We want a tiny position servo for model aeroplanes of up to about 100 g, sold under our own brand. It'll be made under contract, 200,000 a year, and has to leave the factory at about $2.20. The class is 2.5 g, weighed without lead and plug. It must pull 0.29 kg on a 10 mm horn (taken as 0.029 N m) for short spells and hold 0.01 N m for good. It should swing 45° in 0.08 s, travel 60° each way and have no more than 3° of slop.

It drops into airframes that already exist: a 16.4 x 8.4 mm cut-out, two screws of up to 1.6 mm set 19 mm apart, 11.5 mm of depth below the mounting face. Keep it within 27 mm over the mounting ends and 21.5 mm in height. Our horns have 20 shallow teeth for a 3.1 mm shaft and a 1.2 mm self-tapping screw. People thumb them on, so allow 30 N straight down. Supply is 4.8 to 6 V from the receiver, at most 0.5 A, with the usual 50 Hz servo pulses and the universal three-pin plug at 2.54 mm on a 150 mm lead. Expect dry winters, damp summers, dust and grass, but no dunking. Crashes break things, and we want to sell spares, so it must open and close again without damage.

The maker moulds small plastic parts and assembles electronics by hand. Two limits there: its machines don't fill ABS walls under 0.9 mm, and they don't fill long acetal sleeves under 0.8 mm.

**Design reasoning**

The cut-out sets nearly everything. With 0.2 mm of air a side, the body can be 16 x 8 mm. ABS at 0.9 mm would leave 6.2 mm inside. PA6 at 0.6 mm leaves 6.8 mm and a lighter case, so all three case parts are nylon.

A 6 mm motor fits that width. I pick a bought coreless one, 8 mm long, with 0.3 mN m at stall and 30,000 rpm free on 4.8 V. It has 20 ohm, so it stalls at 4.8 / 20 = 0.24 A.

**A ratio of 164 in a 6.8 mm room**

The output needs 0.029 N m, about a hundred times what the motor gives, and friction takes its share. I settle on four spur meshes: 9:42, 8:31, 9:30 and 7:19, together 164:1. At an assumed 75% efficiency the motor gives 0.3 x 164 x 0.75 = 37 mN m, a little less behind its bridge. Running free, the output would turn at 30,000 / 164 = 183 rpm, or 1,100°/s. A 45° swing then takes 0.04 s at full speed and leaves as much again for start and stop.

Three meshes would save a gear. Shared evenly, each needs about 9:49, and a 6.5 mm wheel then has module 0.13. At the same load per face width and module, the last mesh would have to be 5.3 mm tall instead of 2.55. Keeping the strong last mesh instead pushes the first two wheels to 70 teeth of module 0.09. Four meshes it is.

Strung out in a row, four meshes put the output 15.5 mm from the motor, which is too long for the case. So the gears share two axes: A and C run on a fixed pin at mid-case, B runs loose on the potentiometer's shaft under the output gear. The last three meshes all have centres of 3.9 mm, and the first has 3.83 mm. The widest wheel is 6.5 mm across and has 0.15 mm of air to each side wall.

The tooth force grows toward the output. The last mesh carries 0.029 N m / 2.85 mm = 10 N, the one before it 3.6 N, the second 1 N, before friction. Modules of 0.15, 0.2, 0.2 and 0.3 and faces of 0.6, 0.6, 1.45 and 2.55 mm follow that. A 25° pressure angle thickens the roots. Pinions are shifted outward and wheels inward by the same amount, which keeps the pinion roots thick and the wheels small.

Brass gears would be stronger, but at six times the weight they would add over 1 g. I mould them. Gear A and the output gear are acetal. The motor pinion and gears B and C are nylon, which flows into thin sleeves that acetal won't fill on these machines. Gear A's sleeve is short, but only 0.27 mm thick under the teeth; the maker has to say whether acetal fills it. Three meshes then pair unlike plastics; B on C is nylon on nylon and relies on its grease. The pin gates sit in dimples under the wheels, so that no stub can rub on the next wheel.

**Holding the shafts**

The gear pin is hardened stainless steel, 0.7 mm across. Held only in the deck, it would take the last mesh's 11 N (10 N of tooth force at 25°) on a 4.7 mm lever. That gives 53 N mm and about 1,600 MPa, and the pin would bend 0.16 mm out of mesh. With its top in a seat in the cover, the moment falls to 12 N mm and the stress to about 360 MPa.

The output shaft runs in a plain journal in the cover. A 3 x 6 x 2 mm ball bearing would cost money and some 0.2 g, so the price and the weight both speak against it. The journal has 0.07 mm of play. If dry nylon shrinks by 0.8%, the bore loses 0.025 mm and still runs free.

A thumb on the horn must not push through the potentiometer. The output gear's socket therefore has 0.3 mm of room over the potentiometer shaft, and its key slides. The 30 N goes through a nylon washer into gear B's hub, at 30 / 1.1 mm² = 27 MPa, and from there to a wall on the deck, at 30 / 3.1 mm² = 10 MPa on average. That wall is a crescent of 220°, because wheel A passes 0.65 mm from the shaft's axis and would hit a full ring.

The output wheel is only a sector of ten teeth. Its ends meet a rib in the cover at 75° each way, 15° beyond the commanded travel.

**Under the deck**

The motor stands upright at one end. The potentiometer, 2.5 mm thick, hangs under the deck at the other, which leaves room below it for a 7.8 x 6.6 mm board. Both units are pressed between four crush ribs and glued. The potentiometer turns with the output itself, so gear play doesn't spoil the reading.

The board carries a small controller, an H-bridge, a diode, capacitors and resistors. The potentiometer's legs are soldered straight into it, and two thin wires go to the motor. The controller is to limit commands to 60° and the drive to that of 4.8 V, to cut the current back in a stall, and to brake the motor to a stop before each reversal. An insulating film keeps the middle of the potentiometer's back off the parts on the board. The bought lead has three 0.6 mm cores; it leaves by a notch in the middle case's end wall, at the lower seam, where a bead of glue takes its pull. The bottom cover only closes the notch and isn't glued.

**Three tiers, two screws**

I split the case into a middle part that carries everything, a top cover over the gears and a bottom cover. Each is moulded with a straight pull, and 200,000 a year pays for steel moulds. Gluing the seams would save the screws and 0.07 g, but then no spare gear could go in. Two 0.8 x 10 mm thread-forming screws run up through opposite corners, 1.8 mm into the top cover. Four would make the servo too heavy. The price of this is that changing a gear loosens the bottom cover too.

Assembly starts with the pin pressed into the deck, then the potentiometer and the motor with its pinion from below. Gears A, B and C, the washer and the output gear drop on from above, greased as they go, with the potentiometer's back on an anvil for the last push. The top cover follows. From below come the film and the board with its lead, whose bead of glue sets before the bottom cover and the screws follow. Neutral and travel are stored at the final test.

**Check against the brief**

- Height, ends, depth: met, with 19.1 mm of 21.5, 23.8 mm of 27 over the tabs and 10.1 mm of 11.5 below them.
- Cut-out: the 16 x 8 mm body fits, but the lead comes out of the end wall and is thicker than the air in the cut-out, so the servo has to go in tilted, lead end first; to be tried in an airframe. If it won't go, the lead must leave through the bottom, where 1.4 mm of depth is free.
- Mounting screws: met, 1.8 mm holes 19 mm apart for screws of up to 1.6 mm.
- Horn: met, 20 teeth over 3.08 mm for the 3.1 mm horn and a 0.9 mm pilot hole for the 1.2 mm screw.
- Mass: not shown. The pieces come to 2.48 g, but the board's components, solder, glue and grease aren't in that and have only 0.02 g left. They are to be weighed, and the board or case thinned to make up for them. The motor and potentiometer take 1.2 g. With a screw in every corner, all pieces but the lead and plug would add up to 2.57 g, just over the 2.5 g. Two screws fewer save 0.07 g, and their posts about 0.02 g: 2.57 - 0.07 - 0.02 = 2.48 g. Whether the seams stay shut on two screws is to be tested, also under the 30 N push, which hangs on the screws because the tabs are on the top cover.
- Torque of 0.029 N m: the motor has enough at the assumed 75%, but gear C is too weak in damp air. I estimate root stresses of 51 MPa in gear C and 57 MPa in the output gear, against yields of about 45 MPa in damp nylon and 70 MPa in acetal. A full stall adds a fifth, which takes them to 61 and 68 MPa, unless a second tooth shares the load. Before release the last mesh needs a face of at least 2.55 x 61 / 45 = 3.5 mm, or gear C a stronger plastic. To be tested.
- Lasting 0.01 N m: about 0.065 A, or 0.065² x 20 = 0.08 W of heat in the motor; to be tested.
- 45° in 0.08 s: to be tested.
- Travel of 60° each way: met by the gears, whose stops lie at 75°.
- Slop under 3°: estimated at 1.6 to 2.7°, to be tested. It depends on gear bores moulded to 0.005 mm; ordinary scatter would make them bind. The maker has to confirm that tolerance, or the bores must be reamed.
- Push of 30 N: met in the washer and hub, with 27 MPa against the 45 MPa of damp nylon. The crescent is open on one side, so its ends carry more than the average; they, gear B's wheel over the gap and the deck's bending are to be worked out and tested.
- Plug and lead: the plug is met, with three pins at 2.54 mm. The lead's 150 mm isn't in the model yet and has to go into the bought part's description.
- Supply: at stall the motor draws 6 / 20 = 0.3 A at most, within the 0.5 A. A reversal at full speed would briefly draw more, about (6 + 4.8) / 20 = 0.54 A, which is too much. So the controller first brakes the motor to a stop by shorting it through the bridge, which takes nothing from the receiver, and the new start draws 0.3 A at most. The current and the time lost are to be tested.
- Pulses: to be tested, once the controller has its program.
- Dust, dry and damp air: to be tested. The screwed seams keep most of the dust out, but there are no seals.
- Opening again: provided for, and to be tested. The gears lie under the screwed top cover, but the output gear lies over the others, so for any spare gear it has to come off and be pushed on again with the board in the anvil's way. A 1.2 mm hole in the board, right under the shaft, therefore lets a 1 mm pin back the potentiometer, passed between the lead's cores. From the hole's edge to the lead's pads there are 3.0 - 0.4 = 2.6 mm, where a controller of 2 x 3 mm and a bridge of 2 x 2 mm stand in a row, 5 mm long on a board 6.6 mm wide. Glue on the bottom cover would have to be cut before it could be lifted, so the lead is glued to the middle case alone.
- Price: not costed; bought parts and handwork have to be priced against the $2.20. The plain journal, the moulded gears and the straight-pull case parts serve it.

There is no clutch, so a hard knock on the horn can strip the last mesh. I accept that for the weight, and a spare gear set is the remedy.

design.py (build123d, millimetres) builds the pieces and their assembly, and ends with product, the parts list, where each made piece names the folder of its shop programs. Its other words: bodies: what moves as one, the first standing still; joins: how the copies of a body hold; joints: a tree, each at 0 in the pose drawn; couples: gears, screws, belts and cables; cables: drawn only; order: each copy with the way it comes from, and how far; show: about six seconds of the product at work; yearly: how many are made in a year; spec: the ratings, loads, sizes and flows of such a product; drives: what moves each axis; tools: tool points with their payload.

FILE: design.py
"""Sub-micro RC servo, 2.5 g: three-part screwed case, four spur meshes, coreless motor, potentiometer and control board."""

import math
from collections import namedtuple

from build123d import *


# Case
LENGTH, WIDTH, CORNER_R = 16, 8, 0.5
LOWER_SEAM, UPPER_SEAM, SHOULDER, TURRET_TOP = 3.3, 10.1, 14.5, 16.7
WALL, RIB, DRAFT, INNER_CORNER_R = 0.6, 0.5, 0.5, 0.25
EDGE_R, TAB_EDGE_R, SEAM_BREAK, BLEND_R = 0.15, 0.1, 0.08, 0.2
LIP_PLAY, TONGUE_PLAY = 0.02, 0.05  # a side
POCKET_PLAY, PILOT_PLAY = 0.1, 0.02  # on the diameter
CRUSH, RIB_RELIEF = 0.1, 0.06  # on the diameter: tight over crush ribs, free between them
SLOPE_RUN, SLOPE_DROP = 2.8, 1.9
BEVEL_RUN, BEVEL_RISE = 1.6, 0.9
TAB_R, TAB_T, TAB_HOLE_D, TAB_HOLE_PITCH = 3.9, 0.8, 1.8, 19
BIG_LOBE_R, SMALL_LOBE_R, WAIST_R, WEB_TOP = 4.05, 2.7, 0.4, 15.6
WEB_SETBACK = 0.03  # the web's flanks lie just inside the lobes' common tangent
COLLAR_D, COLLAR_H = 4.5, 0.2
BOSS_D, BOSS_TOP_D, BOSS_H = 2.0, 1.4, 0.4
PIP_D, PIP_TOP_D, PIP_H = 0.8, 0.6, 0.2  # on the boss, where the cover is gated
PRY_W, PRY_H, PRY_DEPTH = 4.6, 0.25, 0.25
TONGUE_W, TONGUE_H = 0.9, 1.0  # the bottom cover's locating tongues
LIP_H, LIP_GAP = 0.4, 6.4  # the deck's lips and the opening that wheel A turns in
LEAD_IN = 0.15

# Two thread-forming screws at opposite corners close the case from below
SCREW_D, SCREW_L, SCREW_PITCH, SCREW_THREAD_L, SCREW_SHANK_D = 0.8, 10, 0.25, 3, 0.7
SCREW_HEAD_D, SCREW_HEAD_H, CROSS_L, CROSS_W, CROSS_DEPTH = 1.3, 0.4, 0.8, 0.2, 0.3
SCREW_INSET, SCREW_SEAT, SCREW_PILOT_D, SCREW_TIP_ROOM = 1.15, 1.9, 0.65, 0.5
TOP_POST_R, MIDDLE_POST_R, BOTTOM_POST_R = 0.7, 0.8, 1.0  # the corner posts that they pass through
SCREWS = [(s * (LENGTH / 2 - SCREW_INSET), s * (WIDTH / 2 - SCREW_INSET)) for s in (-1, 1)]
TONGUE_X = LENGTH / 2 - SCREW_INSET - MIDDLE_POST_R - TONGUE_PLAY - TONGUE_W / 2

# Gear train, from the motor on. Pinions take the profile shift, wheels the same negative and the backlash, in mm
# Backlash is least where the output feels it most; the play of bores and journal adds to it.
Mesh = namedtuple("Mesh", "module pinion wheel shift backlash")
MESH_1, MESH_2 = Mesh(0.15, 9, 42, 0.3, 0.04), Mesh(0.2, 8, 31, 0.3, 0.03)
MESH_3, MESH_4 = Mesh(0.2, 9, 30, 0.25, 0.02), Mesh(0.3, 7, 19, 0.25, 0.02)
PRESSURE_ANGLE = 25  # for strong roots on pinions of few teeth
ADDENDUM, TIP_GAP = 0.95, 0.04  # in modules, and in mm between tip and root
RUN_PLAY = 0.02  # on the diameter; the bores are precision-moulded to 0.005, and the pins ground
FACE_A, FACE_B, FACE_C, FACE_OUT = 0.6, 0.6, 1.45, 2.55
WHEEL_GAP, END_PLAY = 0.25, 0.1  # between wheels that overlap, and along each stack of gears
GEAR_BOSS_H, HUB_H = 0.15, 0.1  # the thrust faces under wheel A and on top of pinions A and B
DIMPLE_D, DIMPLE_DEPTH = 0.8, 0.2  # each wheel's gate is sunk in its underside
WHEEL_GATE_R, SECTOR_GATE_R = 2.1, 1.6  # from the axis: outside the crescent under gear B, and inside the output gear's rim


def centres(mesh):
    return mesh.module * (mesh.pinion + mesh.wheel) / 2


def ratio(mesh):
    return mesh.wheel / mesh.pinion


# Axes
OUTPUT_X = 3.9
PIN_X = OUTPUT_X - centres(MESH_4)
MOTOR_X = PIN_X - centres(MESH_1)
TRAVEL, STOP_ANGLE = 60, 75  # each way from neutral: commanded, and to the hard stop

# Levels inside
DECK = 9.8  # the gear deck lies in a shallow well under the upper seam
DECK_UNDER, CEILING = DECK - WALL, TURRET_TOP - WALL
GEAR_A_Z = DECK + GEAR_BOSS_H
GEAR_B_Z = GEAR_A_Z + FACE_A + WHEEL_GAP
GEAR_C_Z = GEAR_B_Z + FACE_B + WHEEL_GAP
OUTPUT_Z = GEAR_C_Z + FACE_C + WHEEL_GAP
GEAR_C_TOP = OUTPUT_Z + FACE_OUT
PIN_SEAT_Z = GEAR_C_TOP + END_PLAY

# Output gear
SHAFT_D, SHAFT_TOP, SHAFT_CHAMFER = 3.1, 19.1, 0.25
JOURNAL_PLAY = 0.07  # on the diameter, so that it runs free in dry nylon too; the journal takes most of the tooth force and the horn's pull
SPLINE_TEETH, SPLINE_D, SPLINE_DEPTH, SPLINE_L = 20, 3.08, 0.1, 2.2
HORN_HOLE_D, HORN_HOLE_DEPTH, HORN_HOLE_BREAK = 0.9, 2.6, 0.05  # pilot for a 1.2 self-tapping horn screw
THRUST_D, SECTOR_TEETH, STOP_H, STOP_GAP = 3.7, 10, 2, 0.15  # the wheel is a sector, whose ends meet a rib in the cover
SECTOR_ANGLE = SECTOR_TEETH * 360 / MESH_4.wheel
WASHER_D, WASHER_BORE, WASHER_T = 2.0, 0.75, 0.1
POT_TOP, KEY_L, SOCKET_ROOM = 15.5, 1.5, 0.3  # the socket stays clear of the potentiometer shaft's end and shoulder
KEY_PRESS = 0.02  # on the shaft's flat and at each of two ribs: no play in turning, yet it slides under a push

# Gear pin
PIN_D, PIN_L, PIN_TOP, PIN_BOSS_D = 0.7, 8.5, 16.6, 1.7
PIN_SEAT_D, PIN_SEAT_PLAY, PIN_END_ROOM = 1.5, 0.01, 0.15  # its seat in the cover

# Motor
MOTOR_D, MOTOR_L, MOTOR_CAP_D, MOTOR_CAP_H = 6, 8, 5.6, 0.4
NOSE_D, NOSE_H, MOTOR_SHAFT_D, MOTOR_SHAFT_L = 2.3, 0.2, 0.6, 1.7
KNURL_TEETH, KNURL_H, UNIT_PLAY = 6, 0.03, 0.02  # the shaft's knurl, and the play inside motor and potentiometer
MOTOR_TAG, MOTOR_TAG_PITCH = (0.8, 0.5, 0.3), 2.4
TAG_WELL, TAG_WELL_DEPTH, TAG_WELL_SHIFT, TAG_WELL_TAPER = 4.4, 0.15, 1.2, 60  # a square in the floor, set from the motor's axis toward the board
MOTOR_SEAT_L, MOTOR_PAD_H, CRUSH_RIB_PITCH = 3.0, 0.2, 3.0
CAN_T, MAGNET_D, COIL_D, COIL_T, COIL_L, END_ROOM = 0.25, 4.2, 5.2, 0.35, 6.4, 0.3
PINION_HUB_D, PINION_HUB_H, PINION_FACE, GATE_FLAT = 2.0, 0.5, 0.9, 0.12
MOTOR_Z = DECK_UNDER - MOTOR_PAD_H
PINION_Z = MOTOR_Z + MOTOR_SHAFT_L - PINION_HUB_H - PINION_FACE  # flush with the shaft's end

# Potentiometer
POT_D, POT_H, POT_BUSH_D, POT_SHAFT_D, POT_FLAT = 6, 2.5, 2.0, 0.7, 0.15
POT_TAB_W, POT_TAB_REACH, POT_LEG_D, POT_LEG_L, POT_LEG_R = 3.2, 3.3, 0.3, 2.7, 2.4
WIPER_D, WIPER_T, WIPER_Z = 4.4, 0.8, 0.6
POT_Z = DECK_UNDER - POT_H
CRESCENT_R, CRESCENT_ANGLE = 1.05, 220  # the wall that gear B rests on
FILM_L, FILM_W, FILM_T = 4, 4, 0.05

# Control board
BOARD_L, BOARD_W, BOARD_T, BOARD_R = 7.8, 6.6, 0.8, 0.5
BOARD_X, BOARD_Z, LEDGE = 3.3, 4.3, 0.55
NOTCH_R = MIDDLE_POST_R + POCKET_PLAY
BACKING_HOLE_D = 1.2  # a 1 mm pin through it backs the potentiometer when the output gear is pushed on again
PAD_PITCH, PAD_HOLE_D = 1.1, 0.45
PAD_COLUMN = OUTPUT_X + POT_LEG_R - BOARD_X
POT_PADS = [(PAD_COLUMN, k * PAD_PITCH) for k in (1, 0, -1)]
LEAD_PADS = [(-PAD_COLUMN, k * PAD_PITCH) for k in (-2, 1, 2)]
MOTOR_PADS = [(-PAD_COLUMN, k * PAD_PITCH) for k in (0, -1)]

# Lead and plug: universal (JR) servo plug, three sockets for 0.64 square pins at 2.54
CORE_D, WIRE_D, CORE_BEND_R, WIRE_BEND_R, LEAD_LOOP_R = 0.6, 0.3, 2.2, 1.5, 3.0
PLUG_L, PLUG_W, PLUG_H, PLUG_PITCH, PLUG_KEY = 14, 7.9, 2.6, 2.54, 0.6
PLUG_CELL, PLUG_MOUTH, PLUG_FRONT, PLUG_WINDOW = 1.7, 1.0, 0.8, (2.2, 1.3)
CONTACT_L, BARREL_D = 11, 1.6
PLUG_X, PLUG_Y = -4, 6

ON_BASE = (Align.CENTER, Align.CENTER, Align.MIN)
TAPER = math.tan(math.radians(DRAFT))


def level(z):
    return Plane.XY.offset(z)


def polar(r, degrees):
    return r * math.cos(math.radians(degrees)), r * math.sin(math.radians(degrees))


def outline(z, inset=0.0):
    """The case's plan at height z, set in from the outside."""
    with BuildSketch(level(z)) as plan:
        RectangleRounded(LENGTH - 2 * inset, WIDTH - 2 * inset, max(CORNER_R - inset, INNER_CORNER_R))
    return plan.sketch


def sector(z, inner, outer, middle, angle, x=0.0):
    """Part of a ring about the axis at x."""
    turns = (middle - angle / 2, middle, middle + angle / 2)
    with BuildSketch(level(z).shift_origin((x, 0, z))) as ring:
        with BuildLine():
            outside = ThreePointArc(*(polar(outer, a) for a in turns))
            inside = ThreePointArc(*(polar(inner, a) for a in turns))
            Line(outside @ 0, inside @ 0)
            Line(outside @ 1, inside @ 1)
        make_face()
    return ring.sketch


def turned(points, x=0.0):
    """A solid of revolution about the upright axis at x, from (radius, z) points."""
    with BuildPart() as body:
        with BuildSketch(Plane.XZ):
            Polygon(*[(x + r, z) for r, z in points], align=None)
        revolve(axis=Axis((x, 0, 0), (0, 0, 1)))
    return body.part


def corner_plan(z, r, x=0.0):
    """The case's corners that have a screw, out to radius r round it, seen from an origin at x."""
    with BuildSketch(level(z)) as plan:
        with Locations(*[(math.copysign(LENGTH / 2, sx) - x, math.copysign(WIDTH / 2, sy)) for sx, sy in SCREWS]):
            RectangleRounded(2 * (SCREW_INSET + r), 2 * (SCREW_INSET + r), r)
    return plan.sketch


def corner_posts(r, root, end):
    """The screws' posts, which taper from z = root to radius r at z = end."""
    with BuildPart() as posts:
        for foot, tip in zip(corner_plan(root, r + abs(end - root) * TAPER).faces(), corner_plan(end, r).faces()):
            loft([foot, tip], ruled=True)
    return posts.part


def screw_holes(d, mouth, end, places=SCREWS):
    hole = bore(d, mouth, end, lead_in=LEAD_IN / 2)
    with BuildPart() as holes:
        with Locations(*places):
            add(hole)
    return holes.part


def bore(d, mouth, end, x=0.0, lead_in=LEAD_IN):
    """A bore from z = mouth to z = end with a lead-in at its mouth."""
    way = math.copysign(lead_in, end - mouth)
    return turned([(0, mouth), (d / 2 + lead_in, mouth), (d / 2, mouth + way), (d / 2, end), (0, end)], x)


def tip_radius(mesh, count, shift):
    return mesh.module * (count / 2 + shift + ADDENDUM)


def root_radius(mesh, count, shift):
    return mesh.module * (count / 2 + shift - ADDENDUM) - TIP_GAP


def teeth(z, mesh, count, shift, thinning, first):
    """An involute gear's section at height z with full-round roots; its first tooth points at that angle."""
    alpha, step = math.radians(PRESSURE_ANGLE), 360 / count
    base_r, tip_r, root_r = mesh.module * count / 2 * math.cos(alpha), tip_radius(mesh, count, shift), root_radius(mesh, count, shift)
    half_at_base = (math.pi / 2 + 2 * shift * math.tan(alpha) - thinning / mesh.module) / count + math.tan(alpha) - alpha

    def roll_at(r):
        return math.sqrt(max((r / base_r) ** 2 - 1, 0))

    def half_tooth(roll):
        return half_at_base - roll + math.atan(roll)

    # The root's round touches both flanks; they start from it, or from the base circle
    round_r = 0
    for _ in range(30):
        round_r = base_r * (math.pi / count - half_tooth(roll_at(root_r + round_r)))
    start = max(roll_at(root_r + round_r) - round_r / base_r, 0)
    rolls = [start + (roll_at(tip_r) - start) * math.sqrt(k / 5) for k in range(6)]
    flank = [(base_r * math.hypot(1, roll), math.degrees(half_tooth(roll))) for roll in rolls]
    (foot_r, foot), tip = flank[0], flank[-1][1]
    with BuildSketch(level(z)) as section:
        with BuildLine():
            for a in (first + k * step for k in range(count)):
                Spline(*(polar(r, a - half) for r, half in flank))
                Line(polar(tip_r, a - tip), polar(tip_r, a + tip))
                Spline(*(polar(r, a + half) for r, half in reversed(flank)))
                ThreePointArc(polar(foot_r, a + foot), polar(root_r, a + step / 2), polar(foot_r, a + step - foot))
        make_face()
    return section.sketch


def pinion_teeth(z, mesh, toward):
    """A tooth points toward the wheel."""
    return teeth(z, mesh, mesh.pinion, mesh.shift, 0, toward)


def wheel_teeth(z, mesh, toward):
    """A gap points toward the pinion."""
    return teeth(z, mesh, mesh.wheel, -mesh.shift, mesh.backlash, toward + 180 / mesh.wheel)


def lobes(inset):
    """The turret's plan at the upper seam: two lobes with a rounded waist."""
    big, small, waist = BIG_LOBE_R - inset, SMALL_LOBE_R - inset, WAIST_R + inset
    apart, to_big, to_small = OUTPUT_X - PIN_X, big + waist, small + waist
    along = (apart**2 + to_small**2 - to_big**2) / (2 * apart)
    across = math.sqrt(to_small**2 - along**2)
    ax, ay = PIN_X + along * small / to_small, across * small / to_small
    bx, by = OUTPUT_X + (along - apart) * big / to_big, across * big / to_big
    with BuildSketch(level(UPPER_SEAM)) as plan:
        with BuildLine():
            ThreePointArc((ax, ay), (PIN_X - small, 0), (ax, -ay))
            RadiusArc((ax, -ay), (bx, -by), waist)
            ThreePointArc((bx, -by), (OUTPUT_X + big, 0), (bx, by))
            RadiusArc((bx, by), (ax, ay), waist)
        make_face()
    return plan.sketch


def web(inset):
    """It fills the turret's waist, and carries the blend that runs round the turret's foot."""
    big, small = BIG_LOBE_R - inset - WEB_SETBACK, SMALL_LOBE_R - inset - WEB_SETBACK
    tangent = math.degrees(math.acos((small - big) / (OUTPUT_X - PIN_X)))
    (ax, ay), (bx, by), shoulder = polar(small, tangent), polar(big, tangent), SHOULDER - inset
    with BuildPart() as form:
        with BuildSketch(level(UPPER_SEAM)):
            with BuildLine():
                ThreePointArc((PIN_X + ax, ay), (PIN_X - small, 0), (PIN_X + ax, -ay))
                Line((PIN_X + ax, -ay), (OUTPUT_X + bx, -by))
                ThreePointArc((OUTPUT_X + bx, -by), (OUTPUT_X + big, 0), (OUTPUT_X + bx, by))
                Line((OUTPUT_X + bx, by), (PIN_X + ax, ay))
            make_face()
        extrude(amount=WEB_TOP - UPPER_SEAM - inset, taper=DRAFT)
        fillet(form.faces().sort_by(Axis.Z)[-1].edges(), TAB_EDGE_R)
        with Locations((OUTPUT_X, 0, UPPER_SEAM)):
            Box(LENGTH, 2 * WIDTH, shoulder - UPPER_SEAM, align=ON_BASE)
        fillet(form.faces().filter_by(Plane.XY).sort_by(Axis.Z)[-2].inner_wires()[0].edges(), BLEND_R)
        extrude(outline(UPPER_SEAM, inset + BLEND_R), TURRET_TOP, mode=Mode.INTERSECT)
    return form.part


def gear_housing(inset):
    """The top cover's outer form, or with a wall's inset the room in it."""
    slope = math.degrees(math.atan2(SLOPE_DROP, SLOPE_RUN))
    with BuildPart() as form:
        extrude(outline(UPPER_SEAM, inset), SHOULDER - UPPER_SEAM - inset, taper=DRAFT)
        split(bisect_by=Plane((-LENGTH / 2, 0, SHOULDER - SLOPE_DROP), z_dir=Vector(0, 0, 1).rotate(Axis.Y, -slope)).offset(-inset), keep=Keep.BOTTOM)
        fillet([e for face in form.faces() if face.normal_at().Z > 0.5 for e in face.edges()], EDGE_R)
        # Turret; the side faces cut its large lobe flush
        with BuildPart() as turret:
            extrude(lobes(inset), TURRET_TOP - UPPER_SEAM - inset, taper=DRAFT)
            fillet(turret.faces().sort_by(Axis.Z)[-1].edges(), EDGE_R)
            for side in (1, -1):
                split(bisect_by=Plane((0, side * (WIDTH / 2 - inset), UPPER_SEAM), z_dir=(0, side, TAPER)), keep=Keep.BOTTOM)
        add(web(inset))
    return form.part


def top_cover_bores():
    """Journal of the output shaft, seat of the gear pin, and the screws' pilot holes"""
    return [
        bore(SHAFT_D + JOURNAL_PLAY, CEILING, TURRET_TOP + COLLAR_H, OUTPUT_X, LEAD_IN / 2),
        bore(PIN_D + PIN_SEAT_PLAY, PIN_SEAT_Z, PIN_TOP + PIN_END_ROOM, PIN_X, LEAD_IN / 2),
        screw_holes(SCREW_PILOT_D, UPPER_SEAM, SCREW_SEAT + SCREW_L + SCREW_TIP_ROOM, [(x, y) for x, y in SCREWS if x < 0]),
        screw_holes(SCREW_PILOT_D, UPPER_SEAM, SHOULDER - WALL, [(x, y) for x, y in SCREWS if x > 0]),
    ]


def blended_boss(x, d, top_d, h):
    """A low cone on the turret, rounded at its rim and blended into the roof."""
    with BuildPart() as boss:
        with BuildSketch(Plane.XZ.shift_origin((x, 0, TURRET_TOP))) as section:
            Polygon((0, -RIB), (d / 2 + EDGE_R, -RIB), (d / 2 + EDGE_R, 0), (d / 2, 0), (top_d / 2, h), (0, h), align=None)
            fillet([v for v in section.vertices() if 0 < v.X < d / 2 + EDGE_R / 2], BLEND_R)
        revolve(axis=Axis((x, 0, 0), (0, 0, 1)))
    return boss.part


def make_top_cover():
    with BuildPart() as cover:
        # Mounting tabs
        with BuildSketch(level(UPPER_SEAM)):
            SlotCenterToCenter(LENGTH, 2 * TAB_R)
        extrude(amount=TAB_T, taper=DRAFT)
        fillet(cover.faces().sort_by(Axis.Z)[-1].edges(), TAB_EDGE_R)
        with BuildSketch(level(UPPER_SEAM)):
            with GridLocations(TAB_HOLE_PITCH, 0, 2, 1):
                Circle(TAB_HOLE_D / 2)
        extrude(amount=TAB_T, mode=Mode.SUBTRACT)
        add(gear_housing(0))
        # Collar round the shaft, and boss over the gear pin with its pip
        add(blended_boss(OUTPUT_X, COLLAR_D, COLLAR_D - 2 * COLLAR_H, COLLAR_H))
        add(blended_boss(PIN_X, BOSS_D, BOSS_TOP_D, BOSS_H))
        with Locations((PIN_X, 0, TURRET_TOP + BOSS_H)):
            Cone(PIP_D / 2, PIP_TOP_D / 2, PIP_H, align=ON_BASE)
        # Gear room, which leaves the screws' posts standing
        with BuildPart(mode=Mode.SUBTRACT):
            add(gear_housing(WALL))
            add(corner_posts(TOP_POST_R, TURRET_TOP, UPPER_SEAM), mode=Mode.SUBTRACT)
        # Rib that stops the output gear both ways
        extrude(sector(CEILING - STOP_H, THRUST_D / 2 + STOP_GAP, BIG_LOBE_R - WALL / 2, 0, 360 - SECTOR_ANGLE - 2 * STOP_ANGLE, OUTPUT_X), STOP_H)
        # Thrust face of gear C, round the pin's seat
        with Locations((PIN_X, 0, PIN_SEAT_Z)):
            Cylinder(PIN_SEAT_D / 2, CEILING - PIN_SEAT_Z, align=ON_BASE)
        add(top_cover_bores(), mode=Mode.SUBTRACT)
    return cover.part


def case_room():
    """The room under the deck."""
    with BuildPart() as room:
        extrude(outline(LOWER_SEAM, WALL), DECK_UNDER - LOWER_SEAM, taper=DRAFT)
        fillet(room.faces().sort_by(Axis.Z)[-1].edges(), EDGE_R)
    return room.part


def wall_pads(z, inset, places, width=TONGUE_W):
    """The plan of pads that stand against the inside of both side walls at these x."""
    with BuildSketch(level(z)) as plan:
        with Locations(*[(x, side * (WIDTH / 2 - WALL)) for x in places for side in (1, -1)]):
            Rectangle(width, 2 * LEDGE)
        add(outline(0, inset), mode=Mode.INTERSECT)
    return plan.sketch


def pin_seat():
    """A blind hole with three flats, which the gear pin crushes"""
    with BuildPart() as seat:
        with BuildSketch(level(PIN_TOP - PIN_L)):
            with Locations((PIN_X, 0)):
                Circle((PIN_D + RIB_RELIEF) / 2)
                RegularPolygon((PIN_D - CRUSH) / 2, 3, major_radius=False, mode=Mode.INTERSECT)
        extrude(amount=GEAR_A_Z - PIN_TOP + PIN_L)
        with Locations((PIN_X, 0, GEAR_A_Z - LEAD_IN)):
            Cone((PIN_D - 2 * CRUSH) / 2, (PIN_D + 2 * CRUSH) / 2, LEAD_IN, align=ON_BASE)
    return seat.part


def middle_case_bores():
    """Pilot holes of motor nose and potentiometer bush, and the screws' holes"""
    return [
        bore(NOSE_D + PILOT_PLAY, MOTOR_Z, UPPER_SEAM, MOTOR_X, LEAD_IN / 2),
        bore(POT_BUSH_D + PILOT_PLAY, DECK_UNDER, UPPER_SEAM, OUTPUT_X),
        screw_holes(SCREW_D + POCKET_PLAY, LOWER_SEAM, UPPER_SEAM),
    ]


def deck_well():
    """Wheel A turns in it"""
    with BuildPart() as well:
        with Locations((PIN_X, 0, DECK)):
            Cylinder(WIDTH / 2 - WALL, UPPER_SEAM - DECK, align=ON_BASE)
    return well.part


def make_middle_case():
    side_y, end_x = (WIDTH - WALL) / 2, (LENGTH - WALL) / 2
    seat_z, board_top = DECK_UNDER - MOTOR_SEAT_L, BOARD_Z + BOARD_T
    with BuildPart() as case:
        extrude(outline(LOWER_SEAM), UPPER_SEAM - LOWER_SEAM, taper=DRAFT)
        # Room under the deck, which leaves the screws' posts standing
        with BuildPart(mode=Mode.SUBTRACT):
            add(case_room())
            add(corner_posts(MIDDLE_POST_R, UPPER_SEAM, LOWER_SEAM), mode=Mode.SUBTRACT)
        # Four lips that locate the top cover
        with BuildSketch(level(UPPER_SEAM)):
            add(outline(0, WALL + LIP_PLAY))
            add(outline(0, 2 * WALL + LIP_PLAY), mode=Mode.SUBTRACT)
            with Locations((PIN_X, 0)):
                Rectangle(LIP_GAP, WIDTH, mode=Mode.SUBTRACT)
            with Locations(*SCREWS):
                Rectangle(2 * MIDDLE_POST_R, 2 * MIDDLE_POST_R, mode=Mode.SUBTRACT)
        extrude(amount=LIP_H)
        rims = [e for face in case.faces().group_by(Axis.Z)[-1] for e in face.edges()]
        chamfer([e for e in rims if abs(e.center().X) > LENGTH / 2 - WALL - EDGE_R or abs(e.center().Y) > WIDTH / 2 - WALL - EDGE_R], LEAD_IN / 2)
        add(deck_well(), mode=Mode.SUBTRACT)
        # Thrust faces of gears A and B; a push on the output shaft reaches the deck through the washer, gear B and the crescent
        with Locations((PIN_X, 0, DECK)):
            Cylinder(PIN_BOSS_D / 2, GEAR_BOSS_H, align=ON_BASE)
        extrude(sector(UPPER_SEAM, CRESCENT_R, CRESCENT_R + WALL, 0, CRESCENT_ANGLE, OUTPUT_X), GEAR_B_Z - UPPER_SEAM)
        # Partition with the pin's boss, and the ribs that key the potentiometer
        with BuildSketch(level(seat_z)):
            with Locations((PIN_X, 0)):
                Circle(PIN_BOSS_D / 2 + LEAD_IN)
                Rectangle(RIB, 2 * side_y)
            with Locations(*[(end_x, side * (POT_TAB_W + RIB + POCKET_PLAY) / 2) for side in (1, -1)]):
                Rectangle(2 * WALL, RIB, align=(Align.MAX, Align.CENTER))
        extrude(amount=MOTOR_SEAT_L)
        # Pockets of motor and potentiometer, each with four crush ribs
        for x, d, mouth in ((MOTOR_X, MOTOR_D, seat_z), (OUTPUT_X, POT_D, POT_Z)):
            add(bore(d + POCKET_PLAY, seat_z, DECK_UNDER, x), mode=Mode.SUBTRACT)
            with BuildPart():
                with Locations((x, 0, mouth)):
                    with GridLocations(CRUSH_RIB_PITCH, 0, 2, 1):
                        Box(RIB, 2 * side_y, DECK_UNDER - mouth, align=ON_BASE)
                add(bore(d - CRUSH, mouth, DECK_UNDER, x, 2 * LEAD_IN), mode=Mode.SUBTRACT)
        # Ledges that the board lies against
        extrude(wall_pads(board_top, WALL / 2, [PIN_X], RIB), DECK_UNDER - board_top)
        extrude(wall_pads(board_top, WALL / 2, [TONGUE_X + LEAD_IN], TONGUE_W + 2 * LEAD_IN), DECK_UNDER - board_top)
        # Pad that the motor's face stops on
        with Locations((MOTOR_X, 0, MOTOR_Z)):
            Cylinder(NOSE_D / 2 + WALL + LEAD_IN, MOTOR_PAD_H, align=ON_BASE)
        add(middle_case_bores(), mode=Mode.SUBTRACT)
        add(pin_seat(), mode=Mode.SUBTRACT)
        add(lead_notch(), mode=Mode.SUBTRACT)
    return case.part


def bottom_tray(inset):
    """The bottom cover's outer form, or with a wall's inset the room in it."""
    bevel = math.degrees(math.atan2(BEVEL_RISE, BEVEL_RUN))
    with BuildPart() as form:
        extrude(outline(LOWER_SEAM, inset), inset - LOWER_SEAM, taper=DRAFT)
        split(bisect_by=Plane((LENGTH / 2, 0, BEVEL_RISE), z_dir=Vector(0, 0, 1).rotate(Axis.Y, -bevel)).offset(inset), keep=Keep.TOP)
        fillet([e for face in form.faces() if face.normal_at().Z < -0.5 for e in face.edges()], EDGE_R)
    return form.part


def pry_slot():
    """In the lower seam at the motor end."""
    with BuildPart() as slot:
        with Locations((-LENGTH / 2, 0, LOWER_SEAM - PRY_H)):
            Box(2 * PRY_DEPTH, PRY_W, PRY_H, align=ON_BASE)
    return slot.part


def lead_notch():
    """In the middle case's end wall. A bead of glue in it takes the lead's pull; the bottom cover's rim closes it, unglued"""
    with BuildPart() as notch:
        with Locations((LENGTH / 2, 0, LOWER_SEAM)):
            Box(3 * WALL, 3 * CORE_D + POCKET_PLAY, CORE_D, align=ON_BASE)
    return notch.part


def tag_well():
    """It keeps the floor clear of the motor's tags, their solder and the wires under the end cap"""
    with BuildPart() as well:
        with BuildSketch(level(WALL)):
            with Locations((MOTOR_X + TAG_WELL_SHIFT, 0)):
                RectangleRounded(TAG_WELL, TAG_WELL, CORNER_R)
        extrude(amount=-TAG_WELL_DEPTH, taper=TAG_WELL_TAPER)
    return well.part


def bottom_cover_bores():
    """The screws' holes, and the wells that their heads sink into"""
    with BuildPart() as wells:
        with Locations(*SCREWS):
            Cylinder((SCREW_HEAD_D + POCKET_PLAY) / 2, SCREW_SEAT, align=ON_BASE)
    return [wells.part, screw_holes(SCREW_D + POCKET_PLAY, SCREW_SEAT, LOWER_SEAM)]


def make_bottom_cover():
    tongues, props = [-TONGUE_X], [PIN_X, TONGUE_X]
    with BuildPart() as cover:
        add(bottom_tray(0))
        chamfer(cover.faces().sort_by(Axis.Z)[-1].edges(), SEAM_BREAK)
        # Room, which leaves the screws' posts standing
        with BuildPart(mode=Mode.SUBTRACT):
            add(bottom_tray(WALL))
            add(corner_posts(BOTTOM_POST_R, 0, LOWER_SEAM), mode=Mode.SUBTRACT)
        # Ribs that rise from the floor
        with BuildPart():
            extrude(wall_pads(0, 0, tongues + props), LOWER_SEAM)
            add(bottom_tray(WALL / 2), mode=Mode.INTERSECT)
        # They locate the cover: two end as tongues, four stop just short of the board and keep it near its ledges
        for places, height in ((tongues, TONGUE_H), (props, BOARD_Z - END_PLAY - LOWER_SEAM)):
            with BuildPart() as tops:
                extrude(wall_pads(LOWER_SEAM, WALL + TONGUE_PLAY, places), height)
                chamfer(tops.edges().group_by(Axis.Z)[-1], LEAD_IN / 2)
        add(pry_slot(), mode=Mode.SUBTRACT)
        add(tag_well(), mode=Mode.SUBTRACT)
        add(bottom_cover_bores(), mode=Mode.SUBTRACT)
    return cover.part


def gate_dimple(r):
    """In a wheel's underside; the gate breaks off inside it, clear of the next wheel"""
    with BuildPart() as dimple:
        with Locations((-r, 0, 0)):
            Cone(DIMPLE_D / 2, (DIMPLE_D - DIMPLE_DEPTH) / 2, DIMPLE_DEPTH, align=ON_BASE)
    return dimple.part


def compound_gear(wheel, pinion, toward_driver, toward_driven, face, height, hub, shaft_d):
    """A wheel with a pinion on it. A hub on the pinion carries what runs above, clear of the teeth."""
    with BuildPart() as gear:
        extrude(wheel_teeth(0, wheel, toward_driver), face)
        extrude(pinion_teeth(face, pinion, toward_driven), height - face - hub)
        Cylinder(root_radius(pinion, pinion.pinion, pinion.shift) - RUN_PLAY, height, align=ON_BASE)
        add(bore(shaft_d + RUN_PLAY, 0, height, lead_in=LEAD_IN / 2), mode=Mode.SUBTRACT)
        add(gate_dimple(WHEEL_GATE_R), mode=Mode.SUBTRACT)
    return gear.part


def make_gear_a():
    return compound_gear(MESH_1, MESH_2, 180, 0, FACE_A, GEAR_C_Z - GEAR_A_Z, HUB_H, PIN_D)


def make_gear_b():
    return compound_gear(MESH_2, MESH_3, 180, 180, FACE_B, OUTPUT_Z - GEAR_B_Z, HUB_H, POT_SHAFT_D)


def make_gear_c():
    return compound_gear(MESH_3, MESH_4, 0, 0, FACE_C, GEAR_C_TOP - GEAR_C_Z, 0, PIN_D)


def make_motor_pinion():
    """The bore has the shaft's own size, so the thin rim under the teeth is not stretched; the knurl bites in the thick hub only."""
    with BuildPart() as pinion:
        # Hub, with a flat that leaves room for the gate's stub
        with BuildSketch():
            Circle(PINION_HUB_D / 2)
            with Locations((PINION_HUB_D / 2 - GATE_FLAT, 0)):
                Rectangle(PINION_HUB_D, PINION_HUB_D, align=(Align.MIN, Align.CENTER), mode=Mode.SUBTRACT)
        extrude(amount=PINION_HUB_H)
        extrude(pinion_teeth(PINION_HUB_H, MESH_1, 0), PINION_FACE)
        add(bore(MOTOR_SHAFT_D, 0, PINION_HUB_H + PINION_FACE, lead_in=LEAD_IN / 2), mode=Mode.SUBTRACT)
    return pinion.part


def serration(z):
    """The horn spline's section: shallow rounded teeth."""
    crest, step = SPLINE_D / 2, 360 / SPLINE_TEETH
    mean, root = crest - SPLINE_DEPTH / 2, crest - SPLINE_DEPTH
    with BuildSketch(level(z)) as section:
        with BuildLine():
            for a in (k * step for k in range(SPLINE_TEETH)):
                ThreePointArc(polar(mean, a - step / 4), polar(crest, a), polar(mean, a + step / 4))
                ThreePointArc(polar(mean, a + step / 4), polar(root, a + step / 2), polar(mean, a + 3 * step / 4))
        make_face()
    return section.sketch


def output_gear_hollows():
    """The washer's recess and the socket for the potentiometer shaft, round below; above, two ribs press the shaft's flat onto the socket's"""
    key_z = POT_TOP - KEY_L + SOCKET_ROOM - OUTPUT_Z
    with BuildPart() as hollows:
        Cylinder((WASHER_D + POCKET_PLAY) / 2, WASHER_T, align=ON_BASE)
        add(bore(POT_SHAFT_D + PILOT_PLAY, WASHER_T, key_z, lead_in=LEAD_IN / 2))
        with BuildSketch(level(key_z)):
            Circle((POT_SHAFT_D + PILOT_PLAY) / 2)
            RegularPolygon(POT_SHAFT_D / 2 - KEY_PRESS, 3, major_radius=False, rotation=180, mode=Mode.INTERSECT)
            with Locations((POT_SHAFT_D / 2 - POT_FLAT - KEY_PRESS, 0)):
                Rectangle(POT_SHAFT_D, 2 * POT_SHAFT_D, align=(Align.MIN, Align.CENTER), mode=Mode.SUBTRACT)
        extrude(amount=KEY_L)
    return hollows.part


def make_output_gear():
    top, thrust_z = SHAFT_TOP - OUTPUT_Z, CEILING - END_PLAY - OUTPUT_Z
    tip_r, half_step = tip_radius(MESH_4, MESH_4.wheel, -MESH_4.shift), 180 / MESH_4.wheel
    with BuildPart() as gear:
        # Shaft with its chamfered end
        Cylinder(SHAFT_D / 2, top, align=ON_BASE)
        chamfer(gear.edges().sort_by(Axis.Z)[-1], SHAFT_CHAMFER)
        fillet(gear.edges().sort_by(Axis.Z)[-1], SHAFT_CHAMFER)
        extrude(serration(top - SPLINE_L), SPLINE_L, mode=Mode.INTERSECT)
        # Journal and thrust shoulder
        Cylinder(SHAFT_D / 2, top - SPLINE_L, align=ON_BASE)
        Cylinder(THRUST_D / 2, thrust_z, align=ON_BASE)
        # Toothed sector; its two end teeth are filled out into stop lugs
        with BuildSketch():
            add(wheel_teeth(0, MESH_4, 180))
            add(sector(0, SHAFT_D / 2, WIDTH, 180, SECTOR_ANGLE - 2 * half_step), mode=Mode.INTERSECT)
            for side in (1, -1):
                add(sector(0, SHAFT_D / 2, tip_r - TIP_GAP, 180 + side * (SECTOR_ANGLE - half_step) / 2, half_step))
        extrude(amount=FACE_OUT)
        # Pilot hole of the horn screw
        add(bore(HORN_HOLE_D, top, top - HORN_HOLE_DEPTH, lead_in=HORN_HOLE_BREAK), mode=Mode.SUBTRACT)
        add(output_gear_hollows(), mode=Mode.SUBTRACT)
        add(gate_dimple(SECTOR_GATE_R), mode=Mode.SUBTRACT)
    return gear.part


def make_control_board():
    """One corner is notched round a screw's post; the hole under the potentiometer's shaft lets a pin back it."""
    with BuildPart() as board:
        with BuildSketch():
            RectangleRounded(BOARD_L, BOARD_W, BOARD_R)
            add(corner_plan(0, NOTCH_R, BOARD_X), mode=Mode.SUBTRACT)
            with Locations(*POT_PADS, *LEAD_PADS, *MOTOR_PADS):
                Circle(PAD_HOLE_D / 2, mode=Mode.SUBTRACT)
            with Locations((OUTPUT_X - BOARD_X, 0)):
                Circle(BACKING_HOLE_D / 2, mode=Mode.SUBTRACT)
        extrude(amount=BOARD_T)
    return board.part


def make_insulating_film():
    with BuildPart() as film:
        with BuildSketch():
            RectangleRounded(FILM_L, FILM_W, CORNER_R)
        extrude(amount=FILM_T)
    return film.part


def make_motor_can():
    """Steel can with its magnet, bearing nose, end cap and two solder tags. The front face is at z = 0."""
    r, cap_r, cap_z = MOTOR_D / 2, MOTOR_CAP_D / 2, MOTOR_CAP_H - MOTOR_L
    room_z, magnet_z, bore_r = cap_z + END_ROOM, -COIL_L + END_ROOM, (MOTOR_SHAFT_D + UNIT_PLAY) / 2
    with BuildPart() as can:
        add(turned([(0, -MOTOR_L), (cap_r, -MOTOR_L), (cap_r, cap_z), (r, cap_z), (r, -LEAD_IN), (r - LEAD_IN, 0), (NOSE_D / 2, 0), (NOSE_D / 2, NOSE_H), (0, NOSE_H)]))
        add(turned([(0, room_z), (r - CAN_T, room_z), (r - CAN_T, -CAN_T), (MAGNET_D / 2, -CAN_T), (MAGNET_D / 2, magnet_z), (bore_r, magnet_z), (bore_r, NOSE_H), (0, NOSE_H)]), mode=Mode.SUBTRACT)
        with Locations((0, 0, -MOTOR_L - MOTOR_TAG[2])):
            with GridLocations(0, MOTOR_TAG_PITCH, 1, 2):
                Box(*MOTOR_TAG, align=ON_BASE)
    return can.part


def make_motor_rotor():
    """Self-supporting cup coil and shaft, with a straight knurl under the pinion's hub."""
    r, foot, rim, knurl_z = MOTOR_SHAFT_D / 2, MOTOR_CAP_H - MOTOR_L + END_ROOM, -CAN_T - END_ROOM, PINION_Z - MOTOR_Z
    cup_z, outer, inner = rim - COIL_L, COIL_D / 2, COIL_D / 2 - COIL_T
    with BuildPart() as rotor:
        add(turned([(0, foot), (r, foot), (r, cup_z), (outer, cup_z), (outer, rim), (inner, rim), (inner, cup_z + COIL_T), (r, cup_z + COIL_T), (r, MOTOR_SHAFT_L), (0, MOTOR_SHAFT_L)]))
        with BuildSketch(level(knurl_z)):
            with PolarLocations(r, KNURL_TEETH):
                RegularPolygon(KNURL_H, 4)
        extrude(amount=PINION_HUB_H)
    return rotor.part


def make_potentiometer_body():
    """Housing with its bush, keying tab and three legs. The back is at z = 0."""
    with BuildPart() as body:
        with BuildSketch():
            Circle(POT_D / 2)
            Rectangle(POT_TAB_REACH, POT_TAB_W, align=(Align.MIN, Align.CENTER))
        extrude(amount=POT_H)
        Cylinder(POT_BUSH_D / 2, POT_H + WALL, align=ON_BASE)
        # The wiper's carrier floats on its spring fingers
        with Locations((0, 0, WIPER_Z - END_PLAY)):
            Cylinder(WIPER_D / 2 + LEAD_IN, WIPER_T + 2 * END_PLAY, align=ON_BASE, mode=Mode.SUBTRACT)
            Cylinder((POT_SHAFT_D + UNIT_PLAY) / 2, POT_H + WALL, align=ON_BASE, mode=Mode.SUBTRACT)
        with BuildSketch():
            with Locations(*[(POT_LEG_R, y) for _, y in POT_PADS]):
                Circle(POT_LEG_D / 2)
        extrude(amount=-POT_LEG_L)
    return body.part


def make_potentiometer_shaft():
    """Wiper carrier and steel shaft with its flat."""
    flat_z, top = POT_TOP - KEY_L - POT_Z, POT_TOP - POT_Z
    with BuildPart() as shaft:
        with Locations((0, 0, WIPER_Z)):
            Cylinder(WIPER_D / 2, WIPER_T, align=ON_BASE)
            Cylinder(POT_SHAFT_D / 2, flat_z - WIPER_Z, align=ON_BASE)
        with BuildSketch(level(flat_z)):
            Circle(POT_SHAFT_D / 2)
            with Locations((POT_SHAFT_D / 2 - POT_FLAT, 0)):
                Rectangle(POT_SHAFT_D, 2 * POT_SHAFT_D, align=(Align.MIN, Align.CENTER), mode=Mode.SUBTRACT)
        extrude(amount=top - flat_z)
        chamfer(shaft.faces().sort_by(Axis.Z)[-1].edges(), LEAD_IN / 2)
    return shaft.part


def make_gear_pin():
    with BuildPart() as pin:
        Cylinder(PIN_D / 2, PIN_L, align=ON_BASE)
        chamfer(pin.edges().filter_by(GeomType.CIRCLE), PIN_D / 10)
    return pin.part


def make_thrust_washer():
    with BuildPart() as washer:
        with BuildSketch():
            Circle(WASHER_D / 2)
            Circle(WASHER_BORE / 2, mode=Mode.SUBTRACT)
        extrude(amount=WASHER_T)
    return washer.part


def make_case_screw():
    """Cross-recessed pan head, with the thread rolled on the end of a thinner shank. The face that bears is at z = 0, the shank points to -z."""
    with BuildPart() as screw:
        Cylinder(SCREW_HEAD_D / 2, SCREW_HEAD_H, align=ON_BASE)
        fillet(screw.edges().sort_by(Axis.Z)[-1], EDGE_R)
        with Locations((0, 0, -SCREW_L)):
            Cylinder(SCREW_SHANK_D / 2, SCREW_L, align=ON_BASE)
            Cylinder(SCREW_D / 2, SCREW_THREAD_L, align=ON_BASE)
        chamfer(screw.edges().sort_by(Axis.Z)[0], LEAD_IN)
        with BuildSketch(level(SCREW_HEAD_H)):
            Rectangle(CROSS_L, CROSS_W)
            Rectangle(CROSS_W, CROSS_L)
        extrude(amount=-CROSS_DEPTH, mode=Mode.SUBTRACT)
    return screw.part


def make_plug_shell():
    """Three cells with latch windows; two bevelled edges key it. The mating face is at x = 0, the lead enters at +x."""
    along = (Align.MIN, Align.CENTER, Align.CENTER)
    with BuildPart() as shell:
        Box(PLUG_L, PLUG_H, PLUG_W, align=along)
        chamfer(shell.edges().filter_by(Axis.X).group_by(Axis.Y)[0], PLUG_KEY)
        for z in (-PLUG_PITCH, 0, PLUG_PITCH):
            with Locations((0, 0, z)):
                Box(PLUG_FRONT, PLUG_MOUTH, PLUG_MOUTH, align=along, mode=Mode.SUBTRACT)
            with Locations((PLUG_FRONT, 0, z)):
                Box(PLUG_L, PLUG_CELL, PLUG_CELL, align=along, mode=Mode.SUBTRACT)
            with Locations((PLUG_L / 3, PLUG_H / 2, z)):
                Box(PLUG_WINDOW[0], PLUG_H, PLUG_WINDOW[1], mode=Mode.SUBTRACT)
    return shell.part


def make_plug_contact():
    """A square socket with a crimp barrel behind it."""
    with BuildPart() as contact:
        with BuildSketch(Plane.YZ):
            Rectangle(PLUG_CELL, PLUG_CELL)
            Rectangle(PLUG_MOUTH, PLUG_MOUTH, mode=Mode.SUBTRACT)
        extrude(amount=CONTACT_L / 2)
        with BuildSketch(Plane.YZ.offset(CONTACT_L / 2)):
            Circle(BARREL_D / 2)
            Circle(CORE_D / 2, mode=Mode.SUBTRACT)
        extrude(amount=CONTACT_L / 2)
    return contact.part

if __name__ == "__main__":
    plug_contact, case_screw = make_plug_contact(), make_case_screw()
    assembly = Compound(children=[
        Location((0, 0, 0)) * make_middle_case(),  # Middle case-1
        Location((0, 0, 0)) * make_top_cover(),  # Top cover-1
        Location((0, 0, 0)) * make_bottom_cover(),  # Bottom cover-1
        *[Location((x, y, SCREW_SEAT), (180, 0, 0)) * case_screw for x, y in SCREWS],  # Case screw
        Location((MOTOR_X, 0, MOTOR_Z)) * make_motor_can(),  # Motor can-1
        Location((MOTOR_X, 0, MOTOR_Z)) * make_motor_rotor(),  # Motor rotor-1
        Location((MOTOR_X, 0, PINION_Z)) * make_motor_pinion(),  # Motor pinion-1
        Location((PIN_X, 0, PIN_TOP - PIN_L)) * make_gear_pin(),  # Gear pin-1
        Location((PIN_X, 0, GEAR_A_Z)) * make_gear_a(),  # Gear A-1
        Location((OUTPUT_X, 0, GEAR_B_Z)) * make_gear_b(),  # Gear B-1
        Location((PIN_X, 0, GEAR_C_Z)) * make_gear_c(),  # Gear C-1
        Location((OUTPUT_X, 0, OUTPUT_Z)) * make_thrust_washer(),  # Thrust washer-1
        Location((OUTPUT_X, 0, OUTPUT_Z)) * make_output_gear(),  # Output gear-1
        Location((OUTPUT_X, 0, POT_Z)) * make_potentiometer_body(),  # Potentiometer body-1
        Location((OUTPUT_X, 0, POT_Z)) * make_potentiometer_shaft(),  # Potentiometer shaft-1
        Location((OUTPUT_X, 0, POT_Z - FILM_T)) * make_insulating_film(),  # Insulating film-1
        Location((BOARD_X, 0, BOARD_Z)) * make_control_board(),  # Control board-1
        Location((PLUG_X, PLUG_Y, PLUG_W / 2)) * make_plug_shell(),  # Plug shell-1
        *[Location((PLUG_X + PLUG_FRONT, PLUG_Y, PLUG_W / 2 + k * PLUG_PITCH)) * plug_contact for k in (-1, 0, 1)],  # Plug contact
    ])

MOTOR = "coreless DC motor 6 x 8 with knurled 0.6 shaft, 4.8 V, 20 ohm, 30000 rpm, 0.3 mN m at stall"
POTENTIOMETER = "servo potentiometer 6 mm, 5 kohm linear, 220 deg, hard stainless 0.7 shaft"
PLUG = "servo lead 3 x 32 AWG with universal (JR) plug for DC supply and signal, 3 pins at 2.54, 6 V 0.5 A"
UP, DOWN, AHEAD, BACK = [0, 0, 1], [0, 0, -1], [1, 0, 0], [-1, 0, 0]


def lead_core(k, colour):
    """From its pad under the board, through the notch, to its contact."""
    pad_x, pad_y = BOARD_X + LEAD_PADS[k + 1][0], LEAD_PADS[k + 1][1]
    notch_y, notch_z, contact_z = k * CORE_D, LOWER_SEAM + CORE_D / 2, PLUG_W / 2 + k * PLUG_PITCH
    rear = PLUG_X + PLUG_L
    return {"d": CORE_D, "finish": colour, "through": [
        ["case", [pad_x, pad_y, BOARD_Z], DOWN],
        ["case", [pad_x + CORE_BEND_R, pad_y, BOARD_Z - CORE_BEND_R], AHEAD],
        ["case", [LENGTH / 2 - WALL, notch_y, notch_z], AHEAD],
        ["case", [LENGTH / 2 + WALL, notch_y, notch_z], AHEAD],
        ["case", [rear + LEAD_LOOP_R - notch_y / 2, PLUG_Y - LEAD_LOOP_R, (notch_z + 2 * contact_z) / 3], [0, 1, (contact_z - notch_z) / PLUG_Y]],
        ["case", [rear, PLUG_Y, contact_z], BACK],
        ["case", [PLUG_X + PLUG_FRONT + CONTACT_L, PLUG_Y, contact_z], BACK]]}


def motor_wire(side, pad, colour):
    """From a tag on the motor's end cap to its pad under the board."""
    pad_x, pad_y = BOARD_X + pad[0], pad[1]
    tag_z = MOTOR_Z - MOTOR_L - MOTOR_TAG[2] / 2
    return {"d": WIRE_D, "finish": colour, "through": [
        ["case", [MOTOR_X + MOTOR_TAG[0] / 2, side * MOTOR_TAG_PITCH / 2, tag_z], AHEAD],
        ["case", [pad_x - WIRE_BEND_R, pad_y, tag_z], AHEAD],
        ["case", [pad_x, pad_y, tag_z + WIRE_BEND_R], UP],
        ["case", [pad_x, pad_y, BOARD_Z], UP]]}


product = {
    "name": "Sub-micro RC servo, 2.5 g",
    "yearly": 200000,
    "pieces": {
        "Middle case": {"folder": "middle_case", "material": "PA6", "finish": "black plastic"},
        "Top cover": {"folder": "top_cover", "material": "PA6", "finish": "black plastic"},
        "Bottom cover": {"folder": "bottom_cover", "material": "PA6", "finish": "black plastic"},
        "Motor pinion": {"folder": "motor_pinion", "material": "PA6", "finish": "white plastic"},
        "Gear A": {"folder": "gear_a", "material": "acetal (POM)", "finish": "white plastic"},
        "Gear B": {"folder": "gear_b", "material": "PA6", "finish": "white plastic"},
        "Gear C": {"folder": "gear_c", "material": "PA6", "finish": "white plastic"},
        "Output gear": {"folder": "output_gear", "material": "acetal (POM)", "finish": "#e4eeea plastic"},
        "Control board": {"folder": "control_board", "material": "FR4", "finish": "green plastic"},
        "Insulating film": {"folder": "insulating_film", "material": "PET", "finish": "#c8862a plastic"},
        "Motor can": {"bought": MOTOR, "material": "steel", "finish": "nickel", "grams": 0.72},
        "Motor rotor": {"bought": MOTOR, "material": "steel", "finish": "copper", "grams": 0.18},
        "Potentiometer body": {"bought": POTENTIOMETER, "material": "PBT-GF30", "finish": "dark grey plastic", "grams": 0.22},
        "Potentiometer shaft": {"bought": POTENTIOMETER, "material": "steel", "finish": "stainless steel", "grams": 0.08},
        "Gear pin": {"bought": "hardened and ground stainless pin 0.7 x 8.5", "material": "stainless steel 420", "finish": "stainless steel"},
        "Thrust washer": {"bought": "nylon shim washer 0.75 x 2 x 0.1", "material": "PA6", "finish": "white plastic", "grams": 0.001},
        "Case screw": {"bought": "thread-forming screw for plastics 0.8 x 10, cross pan head", "material": "steel", "finish": "blackened steel",
                       "threads": [{"male": True, "d": SCREW_D, "pitch": -SCREW_PITCH, "from": [0, 0, SCREW_THREAD_L - SCREW_L], "to": [0, 0, -SCREW_L]}]},
        "Plug shell": {"bought": PLUG, "material": "PA6", "finish": "black plastic", "grams": 0.2},
        "Plug contact": {"bought": PLUG, "material": "phosphor bronze", "finish": "gold", "grams": 0.05},
    },
    "bodies": {
        "case": ["Middle case-1"],
        # The washer lies between gear B's hub and the output gear's recess, and needn't turn with either
        "output": ["Output gear-1", "Potentiometer shaft-1", "Thrust washer-1"],
        "gear C": ["Gear C-1"],
        "gear B": ["Gear B-1"],
        "gear A": ["Gear A-1"],
        "rotor": ["Motor rotor-1", "Motor pinion-1"],
    },
    "joins": [
        ["Gear pin-1", "Middle case-1", "press"],
        ["Motor can-1", "Middle case-1", "press"],
        ["Motor can-1", "Middle case-1", "glue"],
        ["Motor pinion-1", "Motor rotor-1", "press"],
        ["Output gear-1", "Potentiometer shaft-1", "press"],
        ["Potentiometer body-1", "Middle case-1", "press"],
        ["Potentiometer body-1", "Middle case-1", "glue"],
        ["Insulating film-1", "Potentiometer body-1", "glue"],
        # The lead's cores and the motor's wires are soldered too, and a bead of glue holds the lead in the middle case's notch
        ["Control board-1", "Potentiometer body-1", "solder"],
    ],
    "joints": [
        # The range is the commanded one; pushed by hand, the output goes on to the stops at STOP_ANGLE.
        {"name": "output", "type": "hinge", "on": "case", "moves": "output", "at": [OUTPUT_X, 0, CEILING], "axis": UP, "range": [-TRAVEL, TRAVEL]},
        {"name": "gear C", "type": "hinge", "on": "case", "moves": "gear C", "at": [PIN_X, 0, GEAR_C_Z], "axis": UP},
        # Gear B runs loose on the potentiometer's shaft, which itself turns with the output
        {"name": "gear B", "type": "hinge", "on": "case", "moves": "gear B", "at": [OUTPUT_X, 0, GEAR_B_Z], "axis": UP},
        {"name": "gear A", "type": "hinge", "on": "case", "moves": "gear A", "at": [PIN_X, 0, GEAR_A_Z], "axis": UP},
        {"name": "rotor", "type": "hinge", "on": "case", "moves": "rotor", "at": [MOTOR_X, 0, MOTOR_Z], "axis": UP},
    ],
    "couples": [
        {"follows": "gear C", "drive": "output", "ratio": -ratio(MESH_4), "between": ["Gear C-1", "Output gear-1"]},
        {"follows": "gear B", "drive": "gear C", "ratio": -ratio(MESH_3), "between": ["Gear B-1", "Gear C-1"]},
        {"follows": "gear A", "drive": "gear B", "ratio": -ratio(MESH_2), "between": ["Gear A-1", "Gear B-1"]},
        {"follows": "rotor", "drive": "gear A", "ratio": -ratio(MESH_1), "between": ["Motor pinion-1", "Gear A-1"]},
    ],
    # A PTFE-filled synthetic grease that is safe for plastics lies on all teeth, bores and thrust faces and on the journal.
    # At 0.029 N m the tension in the tooth roots, with notch and rim, is 51 MPa at most in nylon and 57 MPa in acetal. The output's free play is under 3 degrees.
    "drives": [{"joint": "output", "by": ["Motor can-1", "Motor rotor-1"], "rated": 0.01, "peak": 0.029, "speed": 562}],
    "tools": [{"on": "Output gear-1", "at": [OUTPUT_X, 0, SHAFT_TOP], "payload_kg": 0.29}],
    # Supply: 4.8 to 6 V from the receiver, 0.23 to 0.29 A at stall, by the red and brown cores (32 AWG, 0.5 A) to J1. There is no fuse; U1 cuts the current back in a stall.
    # Logic rail: 4.1 to 5.4 V, 3 mA, from the supply through D1, for the controller U1 (PIC12F1501), the potentiometer and the bridge's sleep input.
    # Command: a pulse of 0.9 to 2.1 ms at 50 Hz on the orange core to U1; the motor stops when the pulses stop, and there is no stop button.
    # Motor: the H-bridge U2 (DRV8837C, 1 A), which U1 switches, by the red and blue wires to its tags. Before each reversal U1 shorts the motor through the bridge until it stops; there is no holding brake.
    # Potentiometer: across the logic rail, 1 mA, its wiper to U1's converter, by its own three legs, which are soldered into the board.
    "cables": [
        lead_core(-1, "brown plastic"), lead_core(0, "red plastic"), lead_core(1, "orange plastic"),
        motor_wire(1, MOTOR_PADS[0], "red plastic"), motor_wire(-1, MOTOR_PADS[1], "blue plastic"),
    ],
    "order": [
        {"put": ["Middle case-1"]},
        {"put": ["Gear pin-1"], "from": UP, "travel": 10},
        {"put": ["Potentiometer body-1", "Potentiometer shaft-1"], "from": DOWN, "travel": 15},
        {"group": "motor", "steps": [{"put": ["Motor can-1", "Motor rotor-1"]}, {"put": ["Motor pinion-1"], "from": UP, "travel": 5}]},
        {"put": ["@motor"], "from": DOWN, "travel": 12},
        # Teeth, bores, thrust faces and the journal are greased as each gear goes on
        {"put": ["Gear A-1"], "from": UP, "travel": 10},
        {"put": ["Gear B-1"], "from": UP, "travel": 10},
        {"put": ["Gear C-1"], "from": UP, "travel": 10},
        {"put": ["Thrust washer-1"], "from": UP, "travel": 10},
        # The potentiometer's back, still open, stands on an anvil while the output gear is pushed on
        {"put": ["Output gear-1"], "from": UP, "travel": 10},
        {"put": ["Top cover-1"], "from": UP, "travel": 12},
        {"put": ["Insulating film-1"], "from": DOWN, "travel": 10},
        {"put": ["Control board-1"], "from": DOWN, "travel": 10},
        # The plug comes crimped to its lead, which is soldered to the board before that goes in; the glue in the notch sets before the bottom cover goes on
        {"put": ["Plug shell-1", "Plug contact-1", "Plug contact-2", "Plug contact-3"], "from": [0, 1, 0], "travel": 10},
        {"put": ["Bottom cover-1"], "from": DOWN, "travel": 10},
        {"put": [f"Case screw-{k + 1}" for k in range(len(SCREWS))], "from": DOWN, "travel": 14},
    ],
    "show": [
        {"move": {"output": TRAVEL}, "seconds": 1.2},
        {"move": {"output": -TRAVEL}, "seconds": 2},
        {"move": {"output": TRAVEL / 2}, "seconds": 1.5},
        {"move": {"output": 0}, "seconds": 1},
    ],
    "spec": {
        "grams": 2.5,
        "size": [LENGTH + 2 * TAB_R, None, SHAFT_TOP],
        "volts": 4.8,
        "mates": [["Top cover-1", f"holes {TAB_HOLE_PITCH}"]],
        "loads": [{"joint": "output", "newton_metres": 0.029}, {"on": "Output gear-1", "newtons": 30, "way": DOWN, "at": [OUTPUT_X, 0, SHAFT_TOP]}],
    },
}
